**Floor-mounted C-arm angiography positioner with patient table**

**Who needs it**
- Hospital catheter labs that image heart and vessels while a team works on the patient. Anaesthesia needs the space at the head.

**Volume and cost**
- 150 systems a year.
- Mechanics, drives and covers: at most €60,000 a system, without the imaging units. All tooling together: at most €250,000.

**Movement, with the tabletop drawn back where needed**
- Stand swings round the patient: 90° each way, 8°/s.
- Beam angles: 90° left and right, 35°/s for rotational scans; 40° toward head and feet, 15°/s.
- Focus to detector: 950 to 1,100 mm.
- Beam axes meet within a 2 mm sphere.
- At least 950 mm free from isocentre to the nearest cover beyond the head.

**Table**
- Patient of 204 kg at any extension; 3,000 N in all during resuscitation.
- Top surface from 800 to 1,050 mm, 15 mm/s. Travel 1,500 mm lengthwise, ±120 mm across, panned with under 25 N. Half a turn each way.
- Standard 25 x 10 mm accessory rails.

**Room**
- Isocentre 1,070 mm above the floor; nothing above 2,600 mm; 1,500 kg in all.
- Prepared floor: twelve M12 anchors on a 550 mm circle round a 280 mm cable inlet; for the table, four M20 on 436 x 116 mm, centred 1,395 mm from the isocentre.

**Imaging units, supplied**
- Tube 62 kg, collimator 24 kg, detector 20 kg.
- Tube is exchanged in service. Its pad lies 100 mm beside the focus, with four M10 threads and two 10.02 mm holes 95 mm apart, ±0.1 mm.

**Safety**
- IEC 60601-1 and 60601-2-43.
- Closing gaps of at least 25 mm, or a switch that stops the motion.
- No single failure drops a load.
- In a power cut the patient can be moved clear by hand for 20 minutes.

## Design

**What the head-end space does to the C**

The free 950 mm beyond the head settles the layout. A C centred on the patient would need an inner radius of 950 mm. With 130 mm of depth it would reach 1,080 mm below an isocentre that is only 1,070 mm above the floor. So I keep the arc small, 655 mm inside and 785 mm outside, and set its plane 432 mm to one side. The head then passes beside the arc, toward a pivot cover 1,100 mm away.

Three rotary axes meet at the isocentre: a vertical floor swivel, a horizontal pivot in an upright, and the arc running through a collar. The price is an offset mass, which loads the pivot and twists the beam.

**A floor beam that the tube can pass**

The tube's hood hangs to 185 mm above the floor, so the plinth is held to 125 mm. With estimated link masses, the floor bearing sees 346 kg at 0.9 m, 152 kg at 1.15 m and 223 kg at 0.26 m, about 5.3 kNm. Of the twelve anchors, the worst takes 4 x 5,300 / (12 x 0.55) = 3.2 kN, before the weight relieves it.

An open channel would be easier to cast, but it twists readily under the offset arc. Beyond its hub, the beam is therefore a closed box of ductile iron, sand cast round a core. Upright and offset arm are sand-cast iron too. At 150 a year, patterns keep the tooling low, and walls, bosses and cable ways come in one piece.

A swivel drive beside the hub would stand 200 mm high, well above the plinth. I move it 951 mm outward, where the cover is 238 mm high, and drive through a flat 08B chain. The ratio is 320 x 100/20 = 1,600, which gives 11°/s at 3,000 rpm. A clutch set to 90 Nm slips at 450 Nm on the arm.

**Holding an unbalanced pivot**

I estimate up to 970 Nm of unbalance. A reducer on the pivot's axis would block the cables, so a spur stage of 25 to 84 teeth leaves the centre open. With a 125:1 reducer the ratio is 420. The 1 kW servo gives 3.18 x 420 x 0.9 = 1,200 Nm and 43°/s. The reducer's 600 Nm allows 2,016 Nm at the pivot. Motor brake and second brake each hold 6 x 420 = 2,520 Nm at the pivot, so either alone holds the load.

**An arc that is light but has hard tracks**

The arc is a hollow 6063 extrusion, stretch-bent soft, aged to T6 and then milled. Its section of about 9,600 mm² weighs 26 kg/m, some 52 kg in all. Steel of that section would add about 100 kg and use most of the mass margin. Tube and collimator, 844 N at 0.72 m, bend it with only 2 MPa, so stiffness matters more than strength.

Rollers would dent bare aluminium. Hardened 42CrMo4 channels are bonded into both flanks, for eight radial and four side rollers.

A belt is quieter, but a torn belt would release about 570 Nm of unbalance. I use a module 6 gear segment and a 19-tooth pinion. With a 64:1 reducer the ratio is 899, for 20°/s. The reducer's 110 Nm allows 1,546 Nm at the arc; the drive is rated at 900 Nm.

**Exchanging the tube without losing the focus**

Two round 10 mm dowels in 10.02 mm holes take up only ±0.02 mm of spacing error, and the tube brings ±0.1 mm. One round dowel stands 6 mm above the level of the focus. The other pin is a diamond with a 9.96 mm head and 2 mm lands, which takes ±0.14 mm along the line between them. Four M10 screws carry the load.

**Moving the detector**

Two size 20 rails and a 16 x 5 ball screw carry about 48 kg, or 470 N. The 200 W servo gives 0.64 x 2π / 0.005 x 0.9 = 720 N. A hexagon key winds the lift by hand through the cover's top.

**A table that reaches far over its foot**

A scissor lift is lower, but its many pins would add play under the overhang. I choose a mast with two size 30 rails. At full extension I estimate 6.3 kNm with a patient of 204 kg, before the added force of resuscitation. Carriages 178 mm apart turn that into 35 kN, or 18 kN on each of two.

The slide is 60 mm S355 plate, because its bending is forced on the ball nut. Even with the screws' counterbores counted as cut right through, the nominal stress is 6.3 x 10⁶ / (168 x 58.5² / 6) = 66 MPa; the notch at the slide's shoulder adds to it.

The screw lifts (155 + 73 + 164 + 306) x 9.81 = 6.8 kN against a rated 8 kN. A safety nut backs up the ball nut. The top floats on crossed rails, held by permanent-magnet brakes. Standard carriages, 84 mm long, may have little static reserve there once plate bending is added, so all eight are the long type of 104.6 mm. A tapered bolt locks the swivel every 15°.

**Covers and the cost limit**

Moulds for every large cover would exceed the tooling limit several times over by my estimate. Sixteen covers are thermoformed ABS. Only the two tube-arm covers are injection moulded, with their screw bosses moulded in. Racks and lids are laser cut, accessory rails and their posts are sawn from stock, and bearings, reducers, guide rails and screws are bought.

**Cables through three turning joints**

Cables rise through the floor inlet, make a half turn round the hub and run along the beam. They cross the pivot in a plastic sleeve of 117 mm bore, with a free loop behind it that shares the twist. A 118 mm hose takes them from collar to arc. The high-voltage cables are laid into split grommets with their plugs on.

**Assembly and service**

Baseplate and bearing come first, then beam, chain drive, upright and pivot drive. The offset arm follows. The arc goes onto the far cheek's rollers and the near cheek closes the collar, which is then bolted to the arm as one unit with the arc. Tube, lift and detector finish the stand, and covers close each link in turn. The table grows from its floor plate upward. Hand holes in the beam's deck reach the chain, and the pivot cover comes off alone to bare the cable loop.

**Check against the brief**

- Swing: met, ±100° and 10°/s, with the top drawn back.
- Beam angles: met, 105° and 117°, 45° and 50°; speeds 40 and 19°/s.
- Focus to detector: met, 890 to 1,180 mm.
- 2 mm sphere: missed. I estimate 2.7 mm of sideways wander over the pivot's range, mostly from the shallow hub. It is elastic and repeats, so I have every stand calibrated for it; measure it on the first unit. Does the buyer accept that? A deeper hub would stiffen it but raise the plinth.
- Head space: met, 1,097 mm to the screw heads.
- Patient load and 3,000 N: to be tested. With 204 kg at full extension, even the long cross and length carriages may have little static reserve once plate bending is added. Their reserve has to be worked out with that bending and with the 3,000 N, as has the slide's stress, before the test.
- Table travel: met, 780 to 1,080 mm at 20 mm/s, 1,700 mm lengthwise with the stand swung aside, ±140 mm across, and 181° each way with the top drawn back and the drip pole off. Brake hold: to be tested. Panning force: missed at full extension, where about 5.6 kNm on the length carriages gives 2 x 5,600 / 0.334 x 0.002 = 67 N of friction; does the buyer want a motor assist?
- Accessory rails: met, 25 x 10 mm.
- Isocentre height: met as drawn at 1,070 mm; sag lowers it by an estimated 3 to 3.6 mm.
- Ceiling: met. The lift's farthest corner is under 1,285 mm from the isocentre, so it stays below 2,355 mm.
- Mass: met, 1,340 kg.
- Floor anchors, inlet and tube pad: met as given in place and size. The pull on the table's four M20, with the top extended across their 116 mm, has to be worked out.
- Closing gaps: missed in places. The arc's edge passes the plinth by about 11 mm, the lower arm cover by about 5 mm, both before some 3 mm of sag, and the lift's back cover passes the collar by about 8 mm, without a switch at those spots. Switching edges do guard the gear's entries. The lift's back cover needs them too, but the arc could not carry them through the collar, so a thin switching mat must go under the plinth's skin. The tread plate lies directly under that skin, so the mat's room has to be worked out. All must stop pivot, arc and lift; their stopping path has to be tested and may cost speed.
- Single failure: missed. The pivot has a second brake and both lifts have safety nuts, but arc, detector lift and table lift have one brake each, and the gears of pivot and arc have no second load path. Each lift's screw needs its own brake, and the gears of pivot and arc each a second, braked pinion; room and hand winding have to be worked out.
- Power cut: 1.3 Ah x 24 V / 48 W gives 39 minutes for brakes and lock alone, at rated capacity. A small sealed battery yields much less at 2 A, so its size has to be worked out with the electronics, then tested. Pushing the stand against its clutch takes 450 / 1.3 = 350 N, which is heavy; the clutch needs a release by hand, which isn't in the model yet.
- Standards: closing gaps and single failure, as drawn, conflict with IEC 60601-1; to be tested once they are mended.
- Cost and tooling: not costed; both must be priced against €60,000 a system and €250,000 before tools are ordered. Formed covers, sand castings and stock sections serve them.

The model that follows still lacks the switching mat, the lift's switching edges, the brakes on the lifts' screws, the second pinions and the clutch's release by hand. Next:

1. Mend closing gaps and single failure, add the clutch's hand release, and work out the carriages' reserve, the slide's stress, the pull on the table's anchors and the battery's size; they hold up the model's release.
2. Ask the buyer about sphere and panning.

design.py (build123d, millimetres) builds the pieces and their assembly, and ends with product, the parts list, where each made piece names the folder of its shop programs. Its other words: bodies: what moves as one, the first standing still; joins: how the copies of a body hold; joints: a tree, each at 0 in the pose drawn; stops: copies that meet at the end of a range; couples: gears, screws, belts and cables; followers: pushed along until they touch; cables: drawn only; order: each copy with the way it comes from, and how far; show: about six seconds of the product at work; stands: false if it is held, hung or bolted down; mounted: what a wall, door or bench holds; pushed: stays until it is moved on; slings: cloth or cord fast to two bodies; bends: pressed aside as the other moves; carries: the load of its use; yearly: how many are made in a year; spec: the ratings, loads, sizes and flows of such a product; drives: what moves each axis; tools: tool points with their payload; unit: two parts of one bought reducer or screw. Part 1 of 7:

FILE: design.py
"""Floor-mounted three-axis angiography positioner with its patient table.

Pieces of the L-arm are built about the foot of the floor swivel, those of pivot, arc and detector about the
isocenter, those of the table about the foot of its swivel. Pairs of sizes are (from, to); a corner's third number is its radius.
"""

import functools
import math
from collections import defaultdict, namedtuple
from contextlib import contextmanager

from build123d import *


UP, DOWN, HEAD, FOOT, FAR, NEAR = (Vector(v) for v in ((0, 0, 1), (0, 0, -1), (1, 0, 0), (-1, 0, 0), (0, 1, 0), (0, -1, 0)))


def polar(radius, angle, centre=(0, 0)):
    return centre[0] + radius * math.cos(math.radians(angle)), centre[1] + radius * math.sin(math.radians(angle))


def circle_of(d, count, start=0, centre=(0, 0)):
    return [polar(d / 2, start + k * 360 / count, centre) for k in range(count)]


def grid(us, vs):
    return [(u, v) for u in us for v in vs]


def both(half, middle=0):
    return middle - half, middle + half


def row(span, pitch):
    count = int((span[1] - span[0] - 30) // pitch) + 1
    return [(span[0] + span[1]) / 2 + (k - (count - 1) / 2) * pitch for k in range(count)]


# ---- Axes
ISO_HEIGHT = 1070
SWIVEL_RANGE, PIVOT_RANGE, ARC_RANGE, LIFT_RANGE = (-100, 100), (-105, 117), (-45, 50), (-240, 50)
TABLE_X = -1395  # table swivel from the isocenter
TABLE_SWIVEL_RANGE, TABLE_LIFT_RANGE, CROSS_RANGE, LENGTH_RANGE = (-181, 181), (-240, 60), (-140, 140), (-850, 850)
FOCUS_Z = -720

# ---- Fasteners, fits and covers
PITCH = {3: 0.5, 4: 0.7, 5: 0.8, 6: 1, 8: 1.25, 10: 1.5, 12: 1.75, 16: 2}
CLEAR = {3: 3.4, 4: 4.5, 5: 5.5, 6: 6.6, 8: 9, 10: 11, 12: 13.5, 16: 17.5, 20: 22}  # ISO 273, medium
COUNTERBORE = {4: 9, 5: 11, 6: 12, 8: 15, 10: 18, 12: 20, 16: 26, 20: 33}
SINK_R = 1.12  # ISO 10642: the head's radius, in thread diameters
WALL, COVER_DRAFT = 3, 1.2  # formed and moulded covers
DRAFT, STOCK, GATE_FLAT, CORE_PRINT = 1.5, 3, 1.5, 30  # sand castings; a flat is milled where the gate was
PILOT_PLAY, HUB_PLAY = 0.2, 0.1  # milled and turned pilots of the ring bearings
LEAD_IN = 0.5
DOWEL_SIZE, DOWEL_HOLE, PRESSED, SLIDING = (10, 30), 18, 9.99, 10.02  # a dowel, the depth of its holes, and their two fits
DIAMOND_SHANK, DIAMOND_COLLAR, DIAMOND_HEAD = (10.02, 20), (14, 3), (9.96, 12)  # a diamond pin for a dowel's holes: diameters and lengths; the shank is 10 p6
DIAMOND_LAND, DIAMOND_ANGLE, DIAMOND_SEAT = 2, 60, (20, 3.2)  # its lands, the angle between its flanks, and the counterbore for its collar
SEAT_DEPTH, SEAT_PLAY = 1.5, 0.2  # milled seats of the table's rails and carriages
STANDOFF_AF, STANDOFF_STUD, STANDOFF_TAP = {3: 5.5, 5: 8, 6: 10}, {3: 6, 5: 8, 6: 10}, {3: 7, 5: 12, 6: 20}
STANDOFF_HOLE = 14  # depth of the M5 hole under a standoff
WASHERS = {10: (20, 10.5, 2)}  # ISO 7089
WIDE_WASHER = (18, 6.4, 1.6)  # ISO 7093, under the hood's screws
END_WASHER, BIG_END_WASHER = (32, 8.4, 4), (42, 10.5, 5)  # on the ends of shafts and ball screws
STOP_BLOCK, STOP_BLOCK_PITCH, STOP_BUFFER_Z = (25, 48, 35), 26, 20  # carries an end buffer
EARTH_HOLE, TERMINAL_THICK, TERMINAL_REACH = 12, 1, 22  # M5 earth screws with ring terminals
EARTH_STUD, NUT_M5 = (6.5, 1, 10), (8, 4.7)  # weld studs on sheet: flange, its height, thread

# ---- Bought units, from their data sheets
Ring = namedtuple("Ring", "bore outer width rollers holes inner_circle thread outer_circle sink")
BIG_RING, SMALL_RING = Ring(210, 380, 40, 297, 16, 240, 12, 350, 13), Ring(160, 295, 35, 227.5, 12, 184, 10, 270, 11)
Servo = namedtuple("Servo", "side length pilot circle screw shaft shaft_length")
SERVO_200, SERVO_400 = Servo(60, 110, 50, 70, 5, 14, 30), Servo(60, 135, 50, 70, 5, 14, 30)
SERVO_750, SERVO_1000 = Servo(80, 160, 70, 90, 6, 19, 35), Servo(80, 180, 70, 90, 6, 19, 35)
SERVO_FLANGE, SERVO_SOCKET = 8, 18
SERVO_BRAKE_LENGTH, SERVO_BRAKE_DISC, SERVO_BRAKE_HUB = 70, (60, -12, -24), 32  # the pivot's second brake, between its motor and its reducer
HAND_KEY, HAND_STUB = 6, 12  # the lift's motor is wound by a hexagon key in its shaft's rear end
Reducer = namedtuple("Reducer", "side height neck pitch screw pilot shaft shoulder shaft_length ratio servo")
SWIVEL_REDUCER = Reducer(90, 90, 80, 70, 8, 56, 22, 4, 68, 320, SERVO_400)
PIVOT_REDUCER = Reducer(140, 130, 110, 92, 12, 100, 40, 27, 67, 125, SERVO_1000)
ARC_REDUCER = Reducer(90, 90, 80, 70, 8, 56, 22, 4, 57, 64, SERVO_750)
TABLE_REDUCER = Reducer(90, 90, 80, 70, 8, 56, 0, 0, 0, 12, SERVO_400)  # hollow output, on a foot
REDUCER_FOOT, REDUCER_FOOT_HOLES, REDUCER_COLLAR = (132, 12), grid(both(30), both(56)), (38, 12)
KEYS = {14: (5, 9), 19: (6, 12), 20: (6, 12.5), 22: (6, 13.5)}  # DIN 6885: width, and top from the axis
SPLINE = (8, 36, 40, 7)  # ISO 14: splines, root, tip, width
Rail = namedtuple("Rail", "width height waist screw sink top gap block_width block_length along apart thread deep")
RAIL_20 = Rail(20, 17.5, 14.6, 5, 8.5, 30, 4.6, 44, 77.5, 36, 32, 5, 6)
RAIL_25 = Rail(23, 22, 16.6, 6, 9, 40, 5.5, 48, 104.6, 50, 35, 6, 8)  # with long carriages
RAIL_30 = Rail(28, 26, 20.5, 8, 12, 45, 6, 60, 97.4, 40, 40, 8, 10)
BLOCK_SINK = {4: 8, 6: 6, 8: 33}  # counterbores for the screws of the carriages, and for those that pass over the mast
Nut = namedtuple("Nut", "screw lead body length flange thick flats circle hole safety")
NUT_16, NUT_32 = Nut(16, 5, 28, 50, 48, 10, 40, 38, 5, (26, 18, 22)), Nut(32, 5, 50, 52, 80, 12, 62, 65, 8, (46, 22, 40))  # DIN 69051; its safety nut's diameter, length and thread
SAFETY_SPIGOT, SAFETY_PITCH = 6, 1
NUT_HOLE_ANGLES = (0, 45, 135, 180, 225, 315)
SENSOR_D, SENSOR_LENGTH, ARC_SENSOR_LENGTH, LONG_SENSOR_LENGTH, SENSOR_NUT = 12, 35, 45, 60, (18, 6)  # inductive switches, M12 x 1
HEAD_SIZE, HEAD_PITCH, HEAD_HEIGHTS, SCALE_WIDTH, SCALE_GAP = (40, 20), 24, (59, 46, 34.5), 12, 1  # reading heads of the magnetic scales
DRAW_WIRE_SIZE, DRAW_WIRE_MOUTH = (60, 50, 70), (10, 52)  # draw-wire encoder; its nozzle's length and height
AMPLIFIER_SIZE, AMPLIFIER_PITCH = (45, 170, 105), 150
RELAY_SIZE, RELAY_PITCH = (23, 120, 95), 100  # safety relay
BACKUP_SIZE = (90, 170, 70)  # 24 V buffer module with its battery; it has an amplifier's fixing holes
GUARD_D, GUARD_STUD, HOOD_SWITCH_HEIGHT, CAP_SWITCH_HEIGHT = 20, 18, 50, 40  # sprung collision switches, M6
END_BUFFER_D, END_BUFFER_LENGTH, END_BUFFER_STUD = 30, 20, 20  # M8
SOCKET_D, SOCKET_THREAD, SOCKET_LENGTH, SOCKET_HEIGHT, HIGH_VOLTAGE_D = 26, 20, 14, 12, 13  # bulkhead connectors and glands, M20 x 1.5
SOCKET_CODES = {  # no plug fits another circuit's socket: what it carries, its bore, its poles, and the angle of its second key
    "Bulkhead socket": ("24 V supply", 14, 2, 60),
    "Mains socket": ("230 V supply", 18, 3, 90),
    "Grip socket": ("panning grip", 12, 4, 120),
    "Bus socket": ("field bus", 14, 5, 150),
    "Stop loop socket": ("emergency stop loop", 16, 6, 180),
    "Anode socket": ("anode motor", 18, 7, 210),
    "Control socket": ("joystick and stop button", 14, 8, 240),
    "Gantry socket": ("hybrid 230 V, 24 V and bus", 18, 9, 270),
    "Detector socket": ("detector's 24 V and data", 16, 10, 300),
}
BOARD_SIZE, BOARD_THICK, BOARD_HOLES, BOARD_STANDOFF = (140, 90), 1.6, grid(both(64), both(39)), 10
BOARD_SWITCHES, BOARD_BRAKES, BOARD_BUS = grid(range(-50, 46, 19), (38, 20)), grid(range(-30, 37, 22), [-38]), [*grid([62], (-20, -3, 14)), (34, 3)]  # its sockets
BOARD_SUPPLY, BOARD_STOP, PLUG_HEIGHT = (-54, -38), (-42, -38), 7

# ---- Floor swivel
BASE_D, BASE_THICK, BASE_SEAT = 580, 20, 17
ANCHORS = circle_of(550, 12, 15)  # M12
JACK_HOLES = circle_of(450, 4, 45)  # M10 levelling screws
INLET_D, INLET_PLATE_D, INLET_PLATE_Z = 280, 311, (13, 16)
INLET_SCREWS, INLET_OPENING, INLET_SOCKETS = circle_of(296, 4, 45), 150, [(0, 0), *circle_of(100, 7)]
GLAND_PLATE_D, GLAND_PLATE_Z, GLAND_SCREWS, GLAND_EARTH = 174, (16, 20), circle_of(162, 4, 0), (66, 26)  # lifts out through the beam's hub
GROMMET_SOCKETS, GROMMET_SLOT, GROMMET_LIP = (2, 5), 24, 3  # the high-voltage cables are laid into open slots
INLET_LINES = [(42, 10), (24, 10), (60, HIGH_VOLTAGE_D), (80, 10), (-80, 10), (-60, HIGH_VOLTAGE_D), (-42, 12), (-24, 6)]  # each socket's line: its place on the deck and its diameter
DECK_LEADS = [(-6, 4), (0, 5), (6, 4)]  # of the swivel's switches and reading head
RING_TOP = BASE_SEAT + BIG_RING.width
CHAIN_PITCH, CHAIN_ROLLER, CHAIN_INNER, CHAIN_WIDTH, CHAIN_PLATE, CHAIN_LINKS = 12.7, 8.51, 7.75, 14.5, 11.8, 212  # ISO 606 08B-1
FIXED_TEETH, DRIVE_TEETH, SPROCKET_THICK, SPROCKET_BORE = 100, 20, 6, 316
CHAIN_Z, CLUTCH_HUB = RING_TOP + SPROCKET_THICK / 2, (-22, 43)
SWIVEL_DRIVE_X = 951.4  # follows from the chain's length
STOP_POST_AT, STOP_POST_D, STOP_POST_TOP, STOP_POST_HOLE, STOP_POST_SPIGOT = (-260, 0), 20, 64, 15.01, (15.05, 18)
SWIVEL_SCALE_R, SWIVEL_SCALE_ANGLE, SCALE_THICK = (245, 257), 106, 1.5
SWIVEL_SENSOR_ANGLE, SWIVEL_SENSOR_Z, SWIVEL_SENSOR_R = 79, 38, 248  # trips at 100.2 degrees
SWIVEL_STOP_SEAT, SWIVEL_STOP_BACK, SWIVEL_STOP_Z, STOP_FLAT, STOP_FLAT_TOP = 237, 49.5, 50, (-76, 26), 76  # the buffers meet the post at 102.5 degrees

# ---- L-arm
BEAM_R, BEAM_HALF, BEAM_WAIST_X, BEAM_SKIRT, BEAM_BOTTOM, DECK_Z = 240, 146, 520, 18, 24, (80, 96)
HUB_D, HUB_BORE, HUB_SPIGOT = 276, 182, 5
SOLE_THICK, SOLE_R = 12, 280  # the beam is a closed box beyond this radius
HAND_HOLES = [((-214, -160), both(55)), ((690, 800), both(70))]  # to lay, close and oil the chain
LINER_R, LINER_END, LINER_HALF, LINER_BORE, LINER_THICK = 228, 310, 170, 166, 3  # the cables slide on it
RIB_Y, RIB_X, BEAM_TOP, BEAM_END, END_WALL = (104, 132), (470, 830), 218, 1288, 48
UPRIGHT_FACE = 1290
JOINT_X, JOINT_PADS, JOINT_HALF = 1281, ((BEAM_BOTTOM, 92), (170, BEAM_TOP)), 120  # beam to upright
BEAM_BOLTS, BEAM_DOWELS = grid((-90, 0, 90), (62, 194)), [(-45, 62), (45, 194)]  # M16; dowels 10
BEAM_PORTS, BEAM_PORT_D, UPRIGHT_PORT = grid((-62, 0, 62), [130]), 50, (both(92), (100, 160))  # cable ways
SWIVEL_HEAD_SEAT, CABLE_BAR, CABLE_BAR_X, CABLE_BAR_PITCH, CABLE_HEIGHT = DECK_Z[0] + 1.5, (20, 200, 22), 505, 188, 10
SWIVEL_HEAD_X, DECK_PORT_X, DECK_PORT_D, BEAM_TOOLING_HOLES = sum(SWIVEL_SCALE_R) / 2, 340, 24, grid((620, 1150), both(50))
DRIVE_WINDOW, DRIVE_PLATE, DRIVE_PLATE_Z, DRIVE_PLATE_SCREWS, DRIVE_SLOT = (130, 116), (210, 150), (99, 107), grid(both(86), both(52)), 14
SOLE_LID, SOLE_LID_THICK, SOLE_LID_SCREWS = (180, 140), 1.5, grid(both(78, SWIVEL_DRIVE_X), both(35))  # shuts the core's window under the sprocket
PLINTH_R, PLINTH_HALF, PLINTH_BOTTOM, PLINTH_EDGE, PLINTH_SEAM = 288, 166, 23, 38, 430
PLINTH_LIP, PLINTH_LIP_Z, PLINTH_LIP_SLOPE = 2.5, (36, 45), 22
PLINTH_TOP = 125
PLINTH_PROFILE = [(-320, PLINTH_TOP), (450, PLINTH_TOP, 150), (800, 238, 150), (1075, 238, 100), (1400, 550)]
PLINTH_SCREWS, BEAM_COVER_SCREWS = grid((-150, 250), both(120)), grid((880, 1020), both(115))
TREAD_R, TREAD_END, TREAD_Z = 244, (420, 146), (PLINTH_TOP - WALL - 5, PLINTH_TOP - WALL)  # a steel plate under the plinth's top bears who steps on it
TREAD_POSTS = [(x, side * y) for x, y in ((-120, 150), (60, 205), (290, 150)) for side in (-1, 1)]  # outside the cables' sweep
UPRIGHT_HALF, UPRIGHT_FRONT, UPRIGHT_PARTING, UPRIGHT_FLOOR, UPRIGHT_RIM, UPRIGHT_WALL = 157, 1293, 1305, 1316, 1472, 20
RIM_HALF = UPRIGHT_HALF - 4.5
UPRIGHT_BORE, UPRIGHT_BOSS, UPRIGHT_RIBS, UPRIGHT_TOOLING_HOLES = 240, 312, (260, 590), grid(both(60), (330, 780))  # the boss centres the pivot bearing
REAR_COVER_X, HEEL_START, HEEL_ANGLE, HEEL_LENGTH, HEEL_SCREWS = (1473, 1550), (1338, BEAM_BOTTOM), 60, 270, grid((60, 230), both(145))
REAR_VENTS = [*range(440, 500, 18), *range(640, 760, 18)]
PIVOT_PLATE_X, PIVOT_PLATE_HALF, PIVOT_PLATE_BOTTOM, LEDGE_Y, LEDGE_Z = (1374, 1399), 124, 812, (94, 131), (822, 938)  # the drive plate lies on two ledges
PIVOT_PLATE_SCREWS, PIVOT_PLATE_DOWELS = grid(both(110), (840, 920)), grid(both(110), [880])  # M12
RACK_HALF, LUG_D, RACK_SCREWS = 146, 28, grid(both(134), (310, 540))
RACK_Z, RACK_THICK, AMPLIFIER_Y, AMPLIFIER_Z, BOARD_Z = (290, 560), 5, (-90, -30, 30, 90), 400, 400
RACK_EARTHS, RACK_NOTCH = grid(both(120), (370, 430)), (both(76), (538, 580))  # the notch clears the pivot's motor
REAR_COVER_SCREWS = grid(both(95), [535]), grid(both(60), [824])  # on the rack, on the drive plate
MODULE, GEAR_TEETH, PINION_TEETH, BACKLASH = 3, 84, 25, 0.12
GEAR_X, GEAR_HUB, GEAR_FILLET, GEAR_BORE, GEAR_SINK, GEAR_EYE_R = (1320, 1370), 208, 2, 130, 16, 111
PINION_X, PINION_RECESS, PINION_PLAY = (1319, 1372), (46, 12), 0.03
PINION_Z = ISO_HEIGHT - MODULE * (GEAR_TEETH + PINION_TEETH) / 2
ENCODER_RING, ENCODER_SEAT = (160, 132, 10), (160.1, 2)
DOG_SIZE, DOG_R, DOG_ANGLE, DOG_SCREWS, DOG_OVERRUN = (35, 70, 30), 105, 90 - sum(PIVOT_RANGE) / 2, grid([3], both(18)), 3  # on the gear; it meets a buffer 3 degrees past the range
DOG_DOWEL_HOLE = 10.1  # in the gear, which is hardened after drilling
FLAG_R, FLAG_LEAD, PIVOT_SENSOR_FACE = 109.5, 14.3, 1412  # its screw heads trip the switches 0.6 degrees past the range
SENSOR_PLATE_X, SENSOR_PLATE, SENSOR_PLATE_POSTS, PIVOT_HEAD_Z = (1425, 1428), (both(112), (-135, -45)), grid(both(100), [-125]), -73
SLEEVE_D, SLEEVE_BORE, SLEEVE_FLANGE, SLEEVE_MOUTHS, SLEEVE_SCREWS = 129, 117, (164, 4), (8, 5), circle_of(148, 3)  # lines the pivot's bores for the cables

# ---- Pivot and collar
ARC_Y, ARC_HALF, ARC_R = -432, 80, (655, 785)
ARM_PAD, ARM_FRONT, ARM_FLOOR, ARM_RIM, ARM_WALL = 1160, 1163, 1183, 1245, 17
ARM_HUB, ARM_BORE, ARM_Z, ARM_END = 216, 132, (-150, 118), -538
ARM_BACK, ARM_CORE_D, ARM_CORE_Z = 12, 64, -10  # both bays are closed boxes, with holes for their cores
PIVOT_RING_X = UPRIGHT_FACE - SMALL_RING.width
CHEEK_GAP, CHEEK_THICK, CHEEK_R, CHEEK_ANGLES = 3, 20, 720, (-18.3, 26.5)
CHEEK_INNER, CHEEK_OUTER = ARC_HALF + CHEEK_GAP, ARC_HALF + CHEEK_GAP + CHEEK_THICK
CHEEK_CORNERS = [(760, 408, 30), (815, 355, 30), (858, 160, 40), (925, ARM_Z[1], 40), (ARM_PAD, ARM_Z[1]), (ARM_PAD, ARM_Z[0]), (895, -160, 40), (808, -235, 30)]
CHEEK_SCREW_Z, CHEEK_DOWEL_Z, CHEEK_NOTCH = (-115, -80, 70, 94), -50, ((1080, ARM_PAD + 30), (-25, 55))  # M10; cable way
TRACK_R, TRACK_WIDTH, TRACK_DEPTH, TRACK_WALL, TRACK_ANGLES = 745, 42, 25, 3, (-62.3, 76.3)
LAND_R, LAND_Y, TRACK_STOCK, TRACK_PLAY = 786, (20, 65), 1, 0.2  # seats for gear and scale on the arc's back; they and the tracks are milled after bending
ROLLER_D, ROLLER_WIDTH, ROLLER_STUD, ROLLER_THROW = 35, 20, 16, 0.48  # cam followers with eccentric studs
WIPER_SIZE = (33.6, 46, 24)  # on the outer rollers
ROLLER_ANGLES = (20, 16.5, -7.5, -11)
ROLLER_SPOTS = [polar(TRACK_R + side * ROLLER_THROW, a) for a, side in zip(ROLLER_ANGLES, (1, -1, 1, -1))]
SIDE_ROLLER_ANGLES, SIDE_ROLLER_BORE, SIDE_ROLLER_WHEEL = (24, -15), 30, (18, 10)  # their steel bodies fill the tracks and meet the buffers
SIDE_ROLLER_FLANGE, SIDE_ROLLER_SCREWS, SHIM_THICK = (36, 60, 6), grid([0], both(23)), 1  # the flange keeps the axle radial, a peeled shim sets the depth
ARC_MODULE, ARC_GEAR_TEETH, ARC_PINION_TEETH, ARC_GEAR_SPAN = 6, 267, 19, (-39, 44)  # of a full ring; the segment's first and last tooth
ARC_GEAR_Y, ARC_GEAR_WIDTH, ARC_GEAR_SINK, ARC_GEAR_SCREW_Z = -368, 44, (15, 793), 34.5  # on the far land, which swings clear of the plinth; sunk screws: their holes' diameter and the radius of their heads
ARC_PINION_HUB, ARC_PINION_WIDTH, ARC_PINION_ROOT = (44, 26), 54, 3
ARC_GEAR_ANGLES = tuple((k + side) * 360 / ARC_GEAR_TEETH for k, side in zip(ARC_GEAR_SPAN, both(0.5)))
ARC_GEAR_SCREWS = [(k + 0.5) * 360 / ARC_GEAR_TEETH for k in range(ARC_GEAR_SPAN[0] + 3, ARC_GEAR_SPAN[1], 7)]  # M6, in every seventh gap
ARC_PINION_X = ARC_MODULE * (ARC_GEAR_TEETH + ARC_PINION_TEETH) / 2
TIE_D, TIE_THREAD, TIE_SPOTS = 20, 28, [(835, 105), (835, -100), (758, 338), (812, -195)]
ARC_MOTOR_ANGLE, ARC_HEAD_ANGLE, CHEEK_EARTH = -25, 13, (1020, 85)
ARC_SENSOR_R, ARC_SENSOR_FACE, ARC_SENSOR_SINK, ARC_SENSOR_LEAD = 795, ARC_GEAR_Y + 1.5, 28, 0.35
ARC_SENSOR_ANGLES = (ARC_GEAR_ANGLES[1] - ARC_RANGE[1] - ARC_SENSOR_LEAD, ARC_GEAR_ANGLES[0] - ARC_RANGE[0] + ARC_SENSOR_LEAD)  # the gear's ends uncover them just past the range
ARC_SCALE_Y, ARC_SCALE_ANGLES = (-486, -474), (-35, 66)
DRUM_R, DRUM_X, DRUM_Z, DRUM_EDGE, DRUM_SCREWS = 199, (1100, 1261), (-172, 138), 20, grid((-275, -195), (-112, 88))  # its lids pass the upright by a finger's 25
DRUM_CREASE, DRUM_SLOPE = (145, 40), 10  # the face leans back above a crease: its height and radius
COLLAR_HALF, COLLAR_R, COLLAR_ANGLES, COLLAR_NOTCH_R = 122, 708, (-20, 28), (790, 810)  # its upper end stays a finger's 25 from the lift bracket
COLLAR_CORNERS = [(765, 440, 25), (835, 368, 25), (880, 175, 40), (935, DRUM_Z[1], 40), (1140, DRUM_Z[1], 20), (1140, DRUM_Z[0], 20), (900, -182, 40), (815, -255, 25)]
COLLAR_ROOT, COLLAR_DRAFT = ARC_Y + 14, 1.5  # where the covers' draft begins
DRUM_SEAM, DRUM_END_SCREWS, DRUM_END_STANDOFF = ARC_Y + COLLAR_HALF, grid([1194], (-97, 40)), 12  # the pivot's cover is split beside the collar
FINGER_EDGE, FINGER_EDGE_WIDTH, FINGER_EDGE_LEAD = [(0, 0), (16, 0), (10, 25, 5), (-12, 25, 3), (-6, 1)], 50, 8  # switching edges where the gear enters the collar
COLLAR_SCREWS = [(770, 378), (790, -160), (935, 85), (1060, -120)]
LID_SCREWS, ARM_RIB, ARM_SCREW_SEAT, ARM_TOOLING_HOLES = [*grid((-523, -339), both(35)), (-215, 102), (-215, -115)], 32, 1170, grid((-290, -150), both(50))
ELBOW_D, ELBOW_WALL, ELBOW_BEND, HOSE_D, HOSE_Y = 116, 4, 68, 118, -675
COLLAR_ELBOW_AT, ELBOW_FLANGE, ELBOW_RISE, CABLE_HOLE = (1030, 25), (148, 8), (10, 95), 76
BUSH_BORE, BUSH_LIP = 62, 3
ELBOW_SCREWS = [polar(66, a, COLLAR_ELBOW_AT) for a in (180, 250, 320)]

# ---- Arc, tube and lift bracket
ARC_WALL, ARC_CORNER, ARC_BOSS = 10, 8, 34
ARC_TOP_X, ARC_BOTTOM_X, ARC_BLANK = 100, 140, (-80, 83)
ARC_BOLTS = [(671, -61), (671, 61), (768, -37), (768, 37)]  # M12: radius and offset
ARC_DOWELS, ARC_BOSS_Y = [(671, -40), (671, 40)], (26, 22)  # inner and outer bosses begin so far from the middle
ARC_ELBOW_ANGLE, ARC_ELBOW_R, SADDLE_FACE, SADDLE_HALF, SADDLE_SCREWS = 8, 626, 622, 80, grid(both(55, ARC_Y), both(69))  # its pipe passes the collar's nose by a finger's 25
ARC_PORT_D, ARC_PORT_APART = 50, 28  # cable ways under the elbow
SADDLE_THROAT = ((ARC_Y - ARC_HALF + 5, ARC_Y + ARC_HALF - 13), both(ELBOW_D / 2 - ELBOW_WALL))  # over the cable ways
SADDLE_END, CUFF_BORE, CUFF_SPIGOT, CUFF_FLANGE, CUFF_JOURNAL = -575, 88, 30, 6, 22  # the swivel of the hose's elbow
CUFF_SCREWS = [(ARC_ELBOW_R, SADDLE_END + CUFF_SPIGOT / 2)]
TRACK_BUFFER = (20, 15, 15)  # diameter, length, M6 stud; met 1.3 degrees past each end of the range
TRACK_STOP_ANGLES, TRACK_STOP_SCREWS = (-77.5, -63.6), 3.5  # its screws stand so many degrees from its middle
UPPER_STOP_ANGLE, UPPER_STOP_X, UPPER_STOP_WIDTH = 80, (-31, 29.7), 40  # it bears on the lift bracket
TUBE_ARM_X, TUBE_ARM_Y, TUBE_ARM_Z, TUBE_ARM_POCKET, TUBE_ARM_RIB = (100, ARC_BOTTOM_X), (-507, 20), (-768, -643), (-345, -195), 14
TUBE_BOLTS, TUBE_DOWELS, TUBE_PAD = grid((-95, 0), (-748, -680)), grid((-95, 0), [-714]), ((-120, 20), (-765, -662))  # clear of the near cover when that is slid back
TUBE_ARM_WINDOW, TUBE_ARM_SCREWS = ((-470, -394), (-738, -672)), grid([120], (-445, -419))
TUBE_ARM_EARTH = (-370, -715)
TUBE_D, TUBE_Y, TUBE_FLOOR, TUBE_PORT_Z, COLLIMATOR_HALF, COLLIMATOR_TOP = 190, (-195, 190), -850, -610, 115, -425
COLLIMATOR_SCREWS, CAP_PLATE_SCREWS = grid(both(60), both(132)), grid(both(95), both(95))
HOOD_CORE, HOOD_CROWN, HOOD_LEAN, HOOD_BOTTOM, HOOD_TOP = (92, 106), 12, 2, -885, -429
HOOD_PROFILE = [(30, HOOD_BOTTOM), (111, HOOD_BOTTOM, 88), (129.5, -818), (133, -813.5), (136, -802, 80), (133, -655, 700), (62, -385)]  # offset from the core, height; a seam runs round the floor
TUBE_COVER_MOUNTS, TUBE_LUGS = grid(both(115), (85, 125)), (128, (72, 138), (-822, -798))  # the hood's switches, and the tube's lugs for them
HOOD_TRAVEL, TRAY_THICK, TRAY_CORNER = 25, 2, 42  # the hood gives way so far to every side; a tray joins its halves
CAP_HALF, CAP_CORNER, CAP_Z, CAP_MOUNTS = 178, 80, (-415, -350), [(-125, 0), (0, 125), (125, 0), (0, -125)]
CAP_PLATE_HALF, CAP_PLATE_CORNER, CAP_PLATE_THICK, CAP_LEAD = 140, 60, 8, (35, -127)  # cap and hood pass its edge
ARCH_X, ARCH_Z, ARCH_R = (-118, 147), (-776, -600), (88, 43)
ARCH_BEAD, ARCH_LIP = ((12, HOOD_TRAVEL + 8), 8), 1.5  # the trim's bead, from the arm's cover outward, and its height; its lip's thickness
ARM_COVER_TOP, ARM_COVER_SEAM, ARM_COVER_END, ARM_COVER_BEND, ARM_COVER_RISE = -635, -700, -190, 215, (-390, -250)
BRACKET_Z, BRACKET_LEG, BRACKET_FACE, BRACKET_WALL, BRACKET_WEB, BRACKET_STUB, BRACKET_PORT = (643, 783), 16, -274, 18, 14, -345, (40, 684)
BRACKET_MID, BRACKET_SEATS, BRACKET_SEAT_DEPTH = sum(BRACKET_Z) / 2, (ARC_TOP_X - BRACKET_LEG + 3, BRACKET_FACE - BRACKET_WALL + 3, 3 - ARC_TOP_X), 56  # milled for the screws of leg, wall and stub
BRACKET_COVER_X, BRACKET_COVER_Y, BRACKET_COVER_Z, BRACKET_FLARE, BRACKET_SCREWS = (-176, 99), (-520, -305), (600, 791), (10, 26), grid([-325], (665, 750))
PAD_THICK = 32

# ---- Detector lift
LIFT_RAIL_X, LIFT_RAIL_Z, LIFT_BLOCK_Z = 58, (580, 1034), both(40, BRACKET_MID)
LIFT_RAIL_SCREWS = row(LIFT_RAIL_Z, 60)
FRAME_FACE = BRACKET_FACE + RAIL_20.top
FRAME_HALF, FRAME_CHANNEL, FRAME_WEB, FRAME_TOP = 85, 46, (-216, -204), 1034
NUT_BLOCK_HALF, NUT_BLOCK_Z, NUT_BLOCK_SCREWS = 30, (643, 690), grid(both(22), (653, 672))
LIFT_THREAD, LIFT_JOURNAL, LIFT_MOTOR_Z, SUPPORT_SCREWS = (577, 950), (12, 36, 10, 15), 1036, grid(both(22), (962, 1008))
LIFT_SENSORS = [(22, NUT_BLOCK_Z[0] - LIFT_RANGE[1] - 2), (22, NUT_BLOCK_Z[1] - LIFT_RANGE[0] + 2)]  # the nut block trips them 2 past the range
FRAME_EARTH = (-62, 700)
CARRIER_Z, CARRIER_HALF, CARRIER_BACK = (470, 485), 205, -270
FRAME_FEET, DETECTOR_SCREWS, SKIRT_SCREWS = grid(both(66), (-234, -214)), grid(both(140), both(140)), grid(both(190), both(110))
DETECTOR_HALF, DETECTOR_FACE, GRID_THICK, GRID_SCREWS = 176, 410, 8, grid(both(164), both(120))
TOWER_Z, TOWER_HALF, TOWER_BACK, TOWER_SEAM, TOWER_FRONT, TOWER_CORNER, TOWER_EDGE = (514, 1188), (203, 163), -302, -258, (-100, -178), 68, 60
TOWER_UPRIGHT = 650  # the front is plumb up to here
TOWER_DRAFT, KEY_HOLE, KEY_PLUG = 3, 12, (16, 1.5, 6)  # over the lift's motor, to wind it by hand; the plug's head, its height and its stem
TOWER_WINDOW, STRIP_HALF, STRIP_THICK = (both(103), (TOWER_Z[0], 1135)), 82, 2
KEEPER_SCREWS, KEEPER, KEEPER_THICK = grid(both(75), [1155]), (both(STRIP_HALF + 2), (1118, 1162)), 3  # two screws over the window hold a plate behind the strip's upper end
LIP_X, LIP_Z, BUMPER_LEAD = (STRIP_HALF + 1, 134), (BRACKET_COVER_Z[1] + 3, TOWER_WINDOW[1][1]), (-190, -60)
STAY_Z, STAY_REACH, STAY_HALF, STAY_THICK = (610, 1010), 75, 130, 5
STAY_MOUNT_X, STAY_BACK_X, STAY_STRIP_X, STAY_FRONT_X = 76, 118, 68, 100
DETECTOR_COVER_HALF, DETECTOR_COVER_TOP, DETECTOR_COVER_END, DETECTOR_COVER_SCREWS = 234, (642, 612), -190, grid(both(110), [-50])
BAND_Z, BAND_HALF, SKIRT_Z, SKIRT_HALF, BUMPER_Z, BUMPER_HALF = (467, 512), 237, (415, 465.5), 211, (383, 415), (180, 216)
BUMPER_EDGE, BUMPER_FACE = 12, 2  # its face covers the whole detector, 19 ahead of the grid
BUMPER_SLOT = (both(63), (396, 408))  # in its near side, before the grid

# ---- Table
FLOOR_THICK, FLOOR_CORNERS = 20, [(-255, 90, 20), (0, 195, 175), (255, 90, 20)]
FLOOR_ANCHORS, FLOOR_JACKS = grid(both(218), both(58)), grid(both(150), both(112))  # M20 countersunk, open from above at 0 and 180 degrees of swivel; M10 levelling screws
FOOT_D, FOOT_TOP, FOOT_SEAT, FOOT_BORE, FOOT_TOOLING_HOLES = 340, 45, 42, 240, circle_of(320, 4, 45)
TOGGLE_R, TOGGLE_THICK, TOGGLE_TOOTH, TOGGLE_POST_X, TOGGLE_PLAY = 76, 20, 8, 48, 0.3  # a loose disc lets the swivel's stop work past a half turn
TABLE_DOG_R, TABLE_DOG_ANGLE, POST_BUFFER = (80, 106), 24, (32, STOP_POST_D - 0.5, 20)
SHAFT_COLLAR = (32, STOP_POST_D + 0.05, 14)  # DIN 705, keeps the toggle down
TOGGLE_SWING = TABLE_SWIVEL_RANGE[1] - 180 + TABLE_DOG_ANGLE + TOGGLE_TOOTH
TABLE_SCALE_Z, TABLE_HEAD_ANGLE = 30, 52
HUB_THICK = 6
LOCK_R, LOCK_ANGLE, LOCK_STEPS, LOCK_BOLT, LOCK_STROKE = 159, 22.5, 24, 12, 12  # the swivel locks every 15 degrees
LOCK_TAPER, LOCK_TIP, LOCK_BUSH = (8, 12), FOOT_TOP - 10, 16  # the bolt's tip and the length of its cone, which seats without play
LOCK_BODY, LOCK_NOSE, LOCK_GUIDE, LOCK_GUIDE_PITCH = (32, 55), (20, 22), (20, 72, 35), 52
LOCK_TAIL, LOCK_KNOB = 6, (26, 14, 8)  # the bolt is drawn by hand as well: the knob's diameter, its height and a finger's room under it
PLATE_Z = (FOOT_SEAT + SMALL_RING.width + HUB_THICK, FOOT_SEAT + SMALL_RING.width + HUB_THICK + 25)
PLATE_X, PLATE_HALF, PLATE_WINDOW = (-455, 175), 160, ((-312, -175), both(123))
PANEL_CENTRE, PANEL_R, PANEL_ANGLE, PANEL_Z, PANEL_THICK = (-110, 0), 203, 36, (48, 142), 3
PANEL_SCREW_ANGLES, PANEL_SOCKETS, PANEL_EARTH = (-30, 30), [(-20, 66), (0, 66), (20, 66), (-10, 126), (10, 126), (28, 126)], (-28, 120)
MAST_X, MAST_HALF, MAST_Z, MAST_SEAT, MAST_RAIL_Y, MAST_RAIL_Z = (-200, -175), 120, (24, 612), -199, 80, (26, 610)
MAST_RAIL_SCREWS, MAST_SHOULDER, MAST_TOOLING_HOLES = row(MAST_RAIL_Z, 80), MAST_RAIL_Y - RAIL_30.width / 2 - 0.1, grid([0], (150, 570))
BRACE_THICK, BRACE_CORNERS = 20, [(MAST_X[1], PLATE_Z[1]), (165, PLATE_Z[1]), (165, 300, 20), (-110, 540, 20), (MAST_X[1], 540)]
SLIDE_FACE = MAST_SEAT - RAIL_30.top
SLIDE_THICK, SLIDE_HALF, SLIDE_BOTTOM, SLIDE_SHOULDER, SLIDE_BLOCK_Z, SLIDE_TOOLING_HOLES = 60, 114, 266, 610, (321, 499), grid([0], (290, 700))
SLIDE_X = (SLIDE_FACE + SEAT_DEPTH - SLIDE_THICK, SLIDE_FACE + SEAT_DEPTH)
SHROUD_X, SHROUD_Z, SHROUD_THICK, SHROUD_SCREW_Z = (-310.5, -176), (MAST_Z[0], 290), 2, (55, 160)  # shuts the slide's way from the floor up into the cover
HEAD_Z, HEAD_X, HEAD_HALF, HEAD_WINDOW, HEAD_PORT_X = (796, 821), (-465, 160), 195, ((SLIDE_X[1], -170), both(125)), -405
GUSSET_Y, GUSSET_CORNERS = (128, 153), [(-440, HEAD_Z[0]), (-440, 745, 20), (-290, 550, 20), (-200, 550, 20), (130, 735, 20), (130, HEAD_Z[0])]
JACK_X, JACK_TOP, JACK_NUT_Z, PUSH_TUBE, JACK_PORT, JACK_KEY_ANGLE = -122, 594, 489, (80, 52), 46, 12
MAST_SENSORS, SLIDE_EYE_D, BRACE_WINDOW = grid([-30], (SLIDE_BOTTOM + TABLE_LIFT_RANGE[1] + 2, 362)), 30, ((-130, 110), (130, 200))
SLIDE_EYE = (MAST_SENSORS[1][0], MAST_SENSORS[1][1] - TABLE_LIFT_RANGE[0] + 2 + SLIDE_EYE_D / 2)  # the slide's lower edge and this hole uncover the switches 2 past the range
PEDESTAL_X, PEDESTAL_HALF, PEDESTAL_Z, PEDESTAL_CORNER, PEDESTAL_THICK, PEDESTAL_SEAM = (-500, 186), 225, (240, 550), 40, 2, 1.5
PEDESTAL_MID, PEDESTAL_SCREW_Z, PEDESTAL_SCREW_X = sum(PEDESTAL_X) / 2, 275, 30
POST_REACH, POST_FOOT, POST_HALF, POST_TOP, SHEET_BRACKET = 293, 40, 28, 290, 5
TABLE_RACK_X, TABLE_RACK_Y, TABLE_RACK_TOP, TABLE_BOARD_Z, RELAY_Z = (-444, -290), -135, 302, 168, 237
TABLE_RACK_FOOT_X, TABLE_RACK_NOTCH, NOTCH_R = (TABLE_RACK_X[0], PLATE_WINDOW[0][0] - 4), 13, 2  # its foot ends short of the shroud; the notch is so high, past the bend
TABLE_AMPLIFIER_AT = (0, 340)  # on the inside of the near brace, up in the cover; the backup supply faces it
RACK_LEADS, RACK_LEADS_Z = [(-11, 5), (-3, 5), (5, 5)], 335  # the relay's, over the rack's edge
TABLE_RACK_EARTHS, HEAD_EARTH, CARRIAGE_EARTH = [(-424, 270), (-310, 270), (-424, 232)], (-400, 70), (-300, 90)
COVER_EARTH, END_EARTH = (60, 275), (-130, 935)
CROSS_HEAD_AT, CROSS_SCALE_HALF, DRAW_WIRE_AT, WIRE_FERRULE = (-380, -60), 170, (-170, -90), 16  # the head stands beside the cables' port
CROSS_BRAKE_X, LENGTH_BRAKE_X, CROSS_STOP_X, LENGTH_STOP_Y = -53, -140, 8, 165
BELLOWS_WALL, BELLOWS_CUFF, BELLOWS_DEPTH, BELLOWS_LAND, BELLOWS_FOLDS = 1.5, 14, 20, 8, (578, 604, 630, 658, 700, 765)
CROSS_RAIL_X, CROSS_BLOCK_Y, CROSS_HALF = (-340, 60), 80, 274
CROSS_RAIL_SCREWS = row(both(CROSS_HALF), 60)
CROSS_SEAT = HEAD_Z[1] - SEAT_DEPTH + RAIL_25.top
CARRIAGE_Z = (CROSS_SEAT - SEAT_DEPTH, CROSS_SEAT - SEAT_DEPTH + 20)
CARRIAGE_X, CARRIAGE_HALF, CARRIAGE_ARM = (-400, 185), 275, (-1005, 35)
LENGTH_RAIL_X, LENGTH_RAIL_Y, LENGTH_BLOCK_X = (-1110, 1040), 215, (-202, 132)
LENGTH_RAIL_SCREWS = row(LENGTH_RAIL_X, 60)
SIDE_SECTION, END_PLATE_THICK, TIE_SECTION, TIE_X = (50, 70, 8), 10, (150, 20), (-1000, -575, -150)  # no tie lies where the beam can pass
SIDE_X, TAB_DROP, END_TAB_HALF, CAP_TAB_HALF = (-1114, 1044), 32, 40, 20  # tabs on the frame's ends meet the buffers
LENGTH_SEAT = CARRIAGE_Z[1] - SEAT_DEPTH + RAIL_25.top
SIDE_Z = (LENGTH_SEAT - SEAT_DEPTH, LENGTH_SEAT - SEAT_DEPTH + SIDE_SECTION[1])
CROSS_BRAKE, LENGTH_BRAKE, BRAKE_PITCH = (160, 45, CARRIAGE_Z[0] - HEAD_Z[1]), (120, 30, 82), 80  # permanent-magnet brakes
POLE_SHOE, BRAKE_AIR = 3, 0.02  # the length brakes' shoes float on springs, so far proud of their bodies, and wipe their strips
BRAKE_STRIP, BRAKE_STRIP_Z, BRAKE_STRIP_SEAT = (30, 6), 945, 1  # bright steel, on a seat that is milled with the rail's
BRAKE_STRIP_X, BRAKE_SEAT_TOP = both(LENGTH_RANGE[1] + LENGTH_BRAKE[0] / 2, LENGTH_BRAKE_X), BRAKE_STRIP_Z + BRAKE_STRIP[0] / 2 + 1
BRAKE_STRIP_SCREWS, BRAKE_STRIP_Y = row(BRAKE_STRIP_X, 175), LENGTH_RAIL_Y - SIDE_SECTION[0] / 2 + BRAKE_STRIP_SEAT - BRAKE_STRIP[1]
TOP_X, TOP_THICK, TOP_STEPS, TOP_HALF, MATTRESS_THICK, TOP_SCREW_Y = (-1125, 2205), 35, (790, 1745), (275, 230, 115), 50, 130
TOP_Z = (SIDE_Z[1], SIDE_Z[1] + TOP_THICK)
VALANCE_X, HEAD_VALANCE_X, VALANCE_Z, VALANCE_LIP, VALANCE_THICK = (-1035, -133), (-131, 675), (883, 984), 25, 3
SEAM_STRAP, SEAM_STRAP_X = (40, 32, 2), (VALANCE_X[1] + HEAD_VALANCE_X[0]) / 2  # laps the valances' seam at their lower edge
END_VALANCE_X, END_VALANCE_Z, END_VALANCE_HALF, END_VALANCE_SCREWS = (SIDE_X[0] - END_PLATE_THICK - SHROUD_THICK, VALANCE_X[0]), (925, 983), 245, grid(both(165), [950])
FOOT_BUMPER_X, FOOT_BUMPER_HALF, EDGE_SCREW_X = (-1137, VALANCE_X[0]), 292, 525
ACCESSORY_RAIL = (10, 25)  # standard medical rail, 25 x 10
SIDE_RAIL_X, SIDE_RAIL_Y, SIDE_RAIL_Z = (-1095, 785), 295, 964
RAIL_POST, RAIL_POST_PITCH, RAIL_POST_PLAY = (50, 20), 28, 1  # solid blocks from the frame to the rail, with two M8 each
RAIL_POSTS = [SIDE_RAIL_X[0] + RAIL_POST[0] / 2, *(x for start, end in (VALANCE_X, HEAD_VALANCE_X) for x in (start + 100, (start + end) / 2, end - 100)), SIDE_RAIL_X[1] - RAIL_POST[0] / 2]
SIDE_RAIL_SCREWS = [x for post in RAIL_POSTS for x in both(RAIL_POST_PITCH / 2, post)]
VALANCE_SCREWS = [x for start, end in (VALANCE_X, HEAD_VALANCE_X) for x in (start + 35, end - 35)]  # behind the rail
LOW_RAIL_X, LOW_RAIL_SCREWS = (-1005, 160), (-970, -610, -250, 110)
HEAD_RAIL_X, HEAD_RAIL_Y, HEAD_RAIL_SCREWS = (1100, 1728), 240, range(1164, 1665, 100)
POLE_X, POLE_D, POLE_ROD, POLE_JOINT, POLE_TOP, POLE_OVERLAP, POLE_OUT = -995, 16, 12, 1317, 1795, 150, 1000
POLE_COLLAR, HOOK_WIRE, HOOK_REACH, HOOK_R, HOOK_ANGLE = (28, 24, 10), 6, 80, 20, 0
RAIL_CLAMP, CLAMP_BORE_Y, CLAMP_BORE_FLOOR, CLAMP_SET_X = (both(30), (-45, 18), (-29, 31)), -27, -19, -19

CONTROL_X, CONTROL_SIZE, CONTROL_Z, STOP_BUTTON_Z = -785, (130, 85), (850, 1047), 953  # it passes over the bellows
CONTROL_ARM = 50
CONTROL_CLAMP, THUMB_STUD = (45, 9), 12  # the hook's thumb screw: its place beside the arm, and the wall that it passes
CONTROL_Y = -CONTROL_ARM - CONTROL_SIZE[1] / 2
GRIP_X, GRIP_TOP, LEVER_STUD = -995, 1110, 25


# ==== Sketches and features


def plane(axis, level):
    """The sketch plane across an axis: its coordinates are (y, z), (x, z) or (x, y)."""
    return {"x": Plane.YZ.offset(level), "y": Plane.XZ.offset(-level), "z": Plane.XY.offset(level)}[axis]


def on(axis, level, spots):
    return [plane(axis, level).from_local_coords(Vector(*spot)) for spot in spots]


def at(point, way=UP, x_dir=None):
    """A place whose z points along way."""
    way = Vector(way).normalized()
    return Plane(Vector(point), x_dir or (HEAD - way * way.X if abs(way.X) < 0.9 else FAR - way * way.Y), way).location


def path(corners, closed=True):
    """Edges through corners (u, v) or (u, v, radius)."""
    points, edges, last = [Vector(*c[:2]) for c in corners], [], None
    for k, (corner, p) in enumerate(zip(corners, points)):
        start = end = p
        if len(corner) > 2 and corner[2]:
            a, b = (points[k - 1] - p).normalized(), (points[(k + 1) % len(points)] - p).normalized()
            half = math.radians(a.get_angle(b)) / 2
            start, end = p + a * (corner[2] / math.tan(half)), p + b * (corner[2] / math.tan(half))
        if last is None:
            first = start
        elif (start - last).length > 1e-6:
            edges.append(Edge.make_line(last, start))
        if start is not end:
            edges.append(Edge.make_three_point_arc(start, p + (a + b).normalized() * (corner[2] / math.sin(half) - corner[2]), end))
        last = end
    return edges + [Edge.make_line(last, first)] * (closed and (first - last).length > 1e-6)


def face_of(edges):
    face = Face(Wire(edges))
    return face if face.normal_at().Z > 0 else -face


def poly(corners):
    return face_of(path(corners))


def mirrored(half):
    """Corners that are symmetric about v = 0, from one side's."""
    return [*half, *[(c[0], -c[1], *c[2:]) for c in half[::-1]]]


def sides(half):
    """An outline that is symmetric about u = 0, from its +u side."""
    return poly([*half, *[(-c[0], *c[1:]) for c in half[::-1]]])


def rect(us, vs, radius=0):
    return poly([(us[0], vs[0], radius), (us[1], vs[0], radius), (us[1], vs[1], radius), (us[0], vs[1], radius)])


def square(half, radius=0):
    return rect(both(half), both(half), radius)


def disc(d, centre=(0, 0)):
    return Face(Wire.make_circle(d / 2, Plane((*centre, 0))))


def hexagon(flats):
    return poly(circle_of(flats / math.cos(math.radians(30)), 6))


def arc_edge(radius, a, b, centre=(0, 0)):
    return Edge.make_three_point_arc(*(polar(radius, angle, centre) for angle in (a, (a + b) / 2, b)))


def sector(radii, angles, centre=(0, 0)):
    ends = [Edge.make_line(polar(radii[0], a, centre), polar(radii[1], a, centre)) for a in angles]
    return face_of([arc_edge(radii[0], *angles, centre), ends[1], arc_edge(radii[1], *angles[::-1], centre), ends[0]])


def keyhole(radius, corners):
    """A round end about the origin, with tangents to the first and the last of the corners."""
    angles = [math.degrees(math.atan2(c[1], c[0])) % 360 + side * math.degrees(math.acos(radius / math.hypot(*c[:2]))) for c, side in ((corners[0], -1), (corners[-1], 1))]
    sweep = (angles[0] - angles[1]) % 360
    return face_of([*path([polar(radius, angles[0]), *corners, polar(radius, angles[1])], False), arc_edge(radius, angles[1], angles[1] + sweep)])


def inset(face, amount):
    return face_of(face.outer_wire().offset_2d(-amount, Kind.INTERSECTION).edges())


def keyed(d, play=0):
    width, top = KEYS[round(d)]
    return (disc(d) + rect((0, top + 6 * play), both(width / 2 + play / 2))).face()


def splined(play=0, stock=0):
    count, root, tip, width = SPLINE
    return (disc(root + play - 2 * stock) + [Rot(0, 0, k * 360 / count) * rect((0, tip), both((width + play) / 2)) for k in range(count)]).face() & disc(tip + 10 * play)


def prism(face, axis, span, draft=0, mode=Mode.ADD):
    """Extrudes a sketch from span[0] to span[1] along an axis; draft narrows it on the way."""
    way = {"x": HEAD, "y": FAR, "z": UP}[axis] * math.copysign(1, span[1] - span[0])
    face = plane(axis, span[0]) * face.face()
    return extrude(face if face.normal_at().dot(way) > 0 else -face, abs(span[1] - span[0]), way, taper=draft, mode=mode)


def pocket(face, axis, span, draft=0):
    prism(face, axis, span, draft, Mode.SUBTRACT)


def block(xs, ys, zs, mode=Mode.ADD):
    prism(rect(sorted(xs), sorted(ys)), "z", sorted(zs), mode=mode)


def turned(profile, mode=Mode.ADD):
    """Revolves a profile of (radius, height) about z."""
    revolve(Plane.XZ * poly(profile), Axis.Z, mode=mode)


def boss(points, way, d, length, mode=Mode.ADD):
    with Locations(*[at(p, way) for p in points]):
        Cylinder(d / 2, length, align=(Align.CENTER, Align.CENTER, Align.MIN), mode=mode)


def drill(points, way, d, depth, above=0):
    """Holes from points along way; above clears a slanted or rough face over them."""
    boss([Vector(p) - way * above for p in points], way, d, depth + above, Mode.SUBTRACT)


def counterbore(points, way, screw, depth, through):
    drill(points, way, CLEAR[screw], through)
    drill(points, way, COUNTERBORE[screw], depth, above=4)


def countersink(points, way, screw, through):
    with Locations(*[at(p, -way) for p in points]):
        CounterSinkHole(CLEAR[screw] / 2, SINK_R * screw + 0.05, through, 90)


def tap_all(taps):
    for points, way, d, depth, *_ in taps:
        drill(points, way, d, depth)


def edges_at(builder, axis, level):
    return builder.edges().filter_by(lambda e: all(abs(getattr(e @ t, axis.upper()) - level) < 1e-4 for t in (0, 0.3, 1)))


@functools.cache
def room(form):
    """The inside of a formed cover, which is its tool."""
    return Solid(form().offset_3d(None, -WALL))


def shell(form, xs, ys, zs, inside=None):
    """A formed cover, trimmed to a box."""
    add(form())
    add(inside or room(form), mode=Mode.SUBTRACT)
    block(xs, ys, zs, Mode.INTERSECT)


ALL = (-4000, 4000)


def gear_outline(module, teeth, span=None):
    """Involute teeth of 20 degrees, one on +u; with a span, the slice that holds those teeth."""
    pitch_r = module * teeth / 2
    base, root, tip = pitch_r * math.cos(math.radians(20)), pitch_r - 1.25 * module, pitch_r + module
    involute = lambda r: math.tan(t := math.acos(min(base / r, 1))) - t
    half = lambda r: math.degrees((math.pi * module / 2 - BACKLASH) / 2 / pitch_r + involute(pitch_r) - involute(r))
    radii, edges = [max(base, root) + (tip - max(base, root)) * t for t in (0, 0.1, 0.3, 0.6, 1)], []
    angles = [k * 360 / teeth for k in (range(span[0] - 1, span[1] + 1) if span else range(teeth))]
    for a in angles:
        for side in (-1, 1):
            edges.append(Edge.make_spline([Vector(*polar(r, a + side * half(r))) for r in radii]))
            if base > root:
                edges.append(Edge.make_line(polar(root, a + side * half(base)), polar(base, a + side * half(base))))
        edges += [arc_edge(tip, a - half(tip), a + half(tip)), arc_edge(root, a + half(root), a + 360 / teeth - half(root))]
    if span:
        edges += path([polar(root, angles[0] - half(root)), (0, 0), polar(root, angles[-1] + 360 / teeth - half(root))], False)
    return face_of(edges)


def pitch_radius(teeth):
    return CHAIN_PITCH / 2 / math.sin(math.pi / teeth)


def sprocket_outline(teeth, start=0):
    """Roller seats and straight flanks, one seat at the angle start."""
    r, seat, edges = pitch_radius(teeth), CHAIN_ROLLER / 2 + 0.15, []
    for a in (start + k * 360 / teeth for k in range(teeth)):
        following = a + 360 / teeth
        lips = polar(seat, a + 120, polar(r, a)), polar(seat, following - 120, polar(r, following))
        tips = [polar(r + 3, (a + following) / 2 + side * math.degrees(0.7 / r)) for side in (-1, 1)]
        edges += [arc_edge(seat, a + 240, a + 120, polar(r, a)), *path([lips[0], *tips, lips[1]], False)]
    return face_of(edges)


# ==== Bought parts

SOCKET_HEADS = {3: (5.5, 2.5), 4: (7, 3), 5: (8.5, 4), 6: (10, 5), 8: (13, 6), 10: (16, 8), 12: (18, 10), 16: (24, 14)}  # ISO 4762: head, key


def make_screw(standard, d, length):
    head, key = SOCKET_HEADS[d]
    shank = [(0, -length), (d / 2 - 0.4, -length), (d / 2, 0.4 - length)]
    top, crown = {
        "ISO4762": (d, [(d / 2, 0), (head / 2, 0), (head / 2, 0.9 * d), (head / 2 - 0.1 * d, d)]),
        "ISO7380": (0.55 * d, [(d / 2, 0), (0.95 * d, 0), (0.95 * d, 0.3 * d, 0.15 * d), (0.45 * d, 0.55 * d)]),
        "ISO10642": (0, [(d / 2, -0.62 * d), (SINK_R * d, 0)]),
        "ISO4026": (0, [(d / 2, 0)]),
    }[standard]
    with BuildPart() as screw:
        turned([*shank, *crown, (0, top)])
        pocket(hexagon(key if standard == "ISO4762" else 0.55 * d), "z", (top, top - 0.45 * d))
    return screw.part


def standoff_tap(d, length):
    return min(STANDOFF_TAP[d], length - 3)


def make_standoff(d, length):
    with BuildPart() as standoff:
        prism(hexagon(STANDOFF_AF[d]), "z", (0, length))
        boss([(0, 0, 0)], DOWN, d, STANDOFF_STUD[d])
        drill([(0, 0, length)], DOWN, d, standoff_tap(d, length))
    return standoff.part


def make_sleeve(outer, bore, length):
    with BuildPart() as sleeve:
        prism(disc(outer) - disc(bore), "z", (0, length))
    return sleeve.part


def make_dowel():
    with BuildPart() as dowel:
        prism(disc(DOWEL_SIZE[0]), "z", (0, DOWEL_SIZE[1]))
        chamfer(dowel.edges().filter_by(GeomType.CIRCLE), 1)
    return dowel.part


def make_diamond_pin():
    """The collar stands on z = 0. The head is relieved to two lands, which face along y."""
    d, foot, collar = DIAMOND_HEAD[0], -DIAMOND_SHANK[1], DIAMOND_COLLAR[1]
    tip, slope = collar + DIAMOND_HEAD[1], math.tan(math.radians(DIAMOND_ANGLE / 2))
    waist = (DIAMOND_LAND + slope * math.sqrt(d**2 - DIAMOND_LAND**2)) / 2
    with BuildPart() as pin:
        prism(disc(DIAMOND_SHANK[0]), "z", (foot, 0))
        prism(disc(DIAMOND_COLLAR[0]), "z", (0, collar))
        prism(disc(d), "z", (collar, tip))
        chamfer(edges_at(pin, "z", foot) + edges_at(pin, "z", tip), 1)
        pocket(square(d) - poly([(waist, 0), (0, waist / slope), (-waist, 0), (0, -waist / slope)]), "z", (collar, tip))
    return pin.part


def make_thin_nut(d, flats, height):
    with BuildPart() as nut:
        prism(hexagon(flats) - disc(d), "z", (0, height))
    return nut.part


def outer_holes(ring):
    return circle_of(ring.outer_circle, ring.holes)


def inner_holes(ring):
    return circle_of(ring.inner_circle, ring.holes, 180 / ring.holes)


def ring_taps(ring):
    return [(on("z", ring.width, inner_holes(ring)), DOWN, ring.thread, ring.width)]


def make_outer_ring(ring):
    r, w = ring.rollers / 2, ring.width
    with BuildPart() as outer:
        turned([(ring.outer / 2, 0, 1), (ring.outer / 2, w, 1), (r + 4, w), (r + 4, w / 2 + 6), (r - 2, w / 2), (r + 4, w / 2 - 6), (r + 4, 0)])
        counterbore(on("z", w, outer_holes(ring)), DOWN, ring.thread, ring.sink, w)
    return outer.part


def make_inner_ring(ring):
    r, w = ring.rollers / 2 - 0.05, ring.width
    with BuildPart() as inner:
        turned([(ring.bore / 2, 0, 1), (r + 4, 0), (r + 4, w / 2 - 6), (r - 2, w / 2), (r + 4, w / 2 + 6), (r + 4, w), (ring.bore / 2, w, 1)])
        tap_all(ring_taps(ring))
    return inner.part


def servo_holes(servo):
    return circle_of(servo.circle, 4, 45)


def servo_sockets(servo):
    """Power with brake, and encoder."""
    return [Vector(servo.side / 2, 0, back - servo.length) for back in (45, 18)]


def make_servo(servo):
    half = servo.side / 2
    with BuildPart() as case:
        prism(square(half, 4), "z", (0, -SERVO_FLANGE))
        prism(poly([polar(half / math.cos(math.radians(25)), a + side * 25) for a in (0, 90, 180, 270) for side in (-1, 1)]) & disc(servo.circle - 2.2 * servo.screw), "z", (-SERVO_FLANGE, -servo.length))
        prism(rect((0, half), both(11), 2), "z", (60 - servo.length, 4 - servo.length))
        boss([(0, 0, 0)], UP, servo.pilot - PILOT_PLAY, 3)
        boss(servo_sockets(servo), HEAD, 16, SERVO_SOCKET)
        drill(on("z", 0, servo_holes(servo)), DOWN, CLEAR[servo.screw], SERVO_FLANGE)
        turned([(0, 3), (servo.shaft / 2 + 0.03, 3), (servo.shaft / 2 + 0.03, -12), (0.3 * servo.side + 0.03, -12), (0.3 * servo.side + 0.03, 40 - servo.length), (0, 40 - servo.length)], mode=Mode.SUBTRACT)
    return case.part


def make_rotor(servo):
    with BuildPart() as rotor:
        turned([(0, 6), (servo.shaft / 2, 6), (servo.shaft / 2, -12.03), (0.3 * servo.side, -12.03), (0.3 * servo.side, 40.03 - servo.length), (0, 40.03 - servo.length)])
        prism(keyed(servo.shaft), "z", (6, servo.shaft_length))
    return rotor.part


def make_lift_servo():
    with BuildPart() as case:
        add(make_servo(SERVO_200))
        drill([(0, 0, -SERVO_200.length)], UP, HAND_STUB + 0.06, 41)
    return case.part


def make_lift_rotor():
    with BuildPart() as rotor:
        add(make_rotor(SERVO_200))
        boss([(0, 0, -SERVO_200.length)], UP, HAND_STUB, 41)
        pocket(hexagon(HAND_KEY), "z", (-SERVO_200.length, 10 - SERVO_200.length))
    return rotor.part
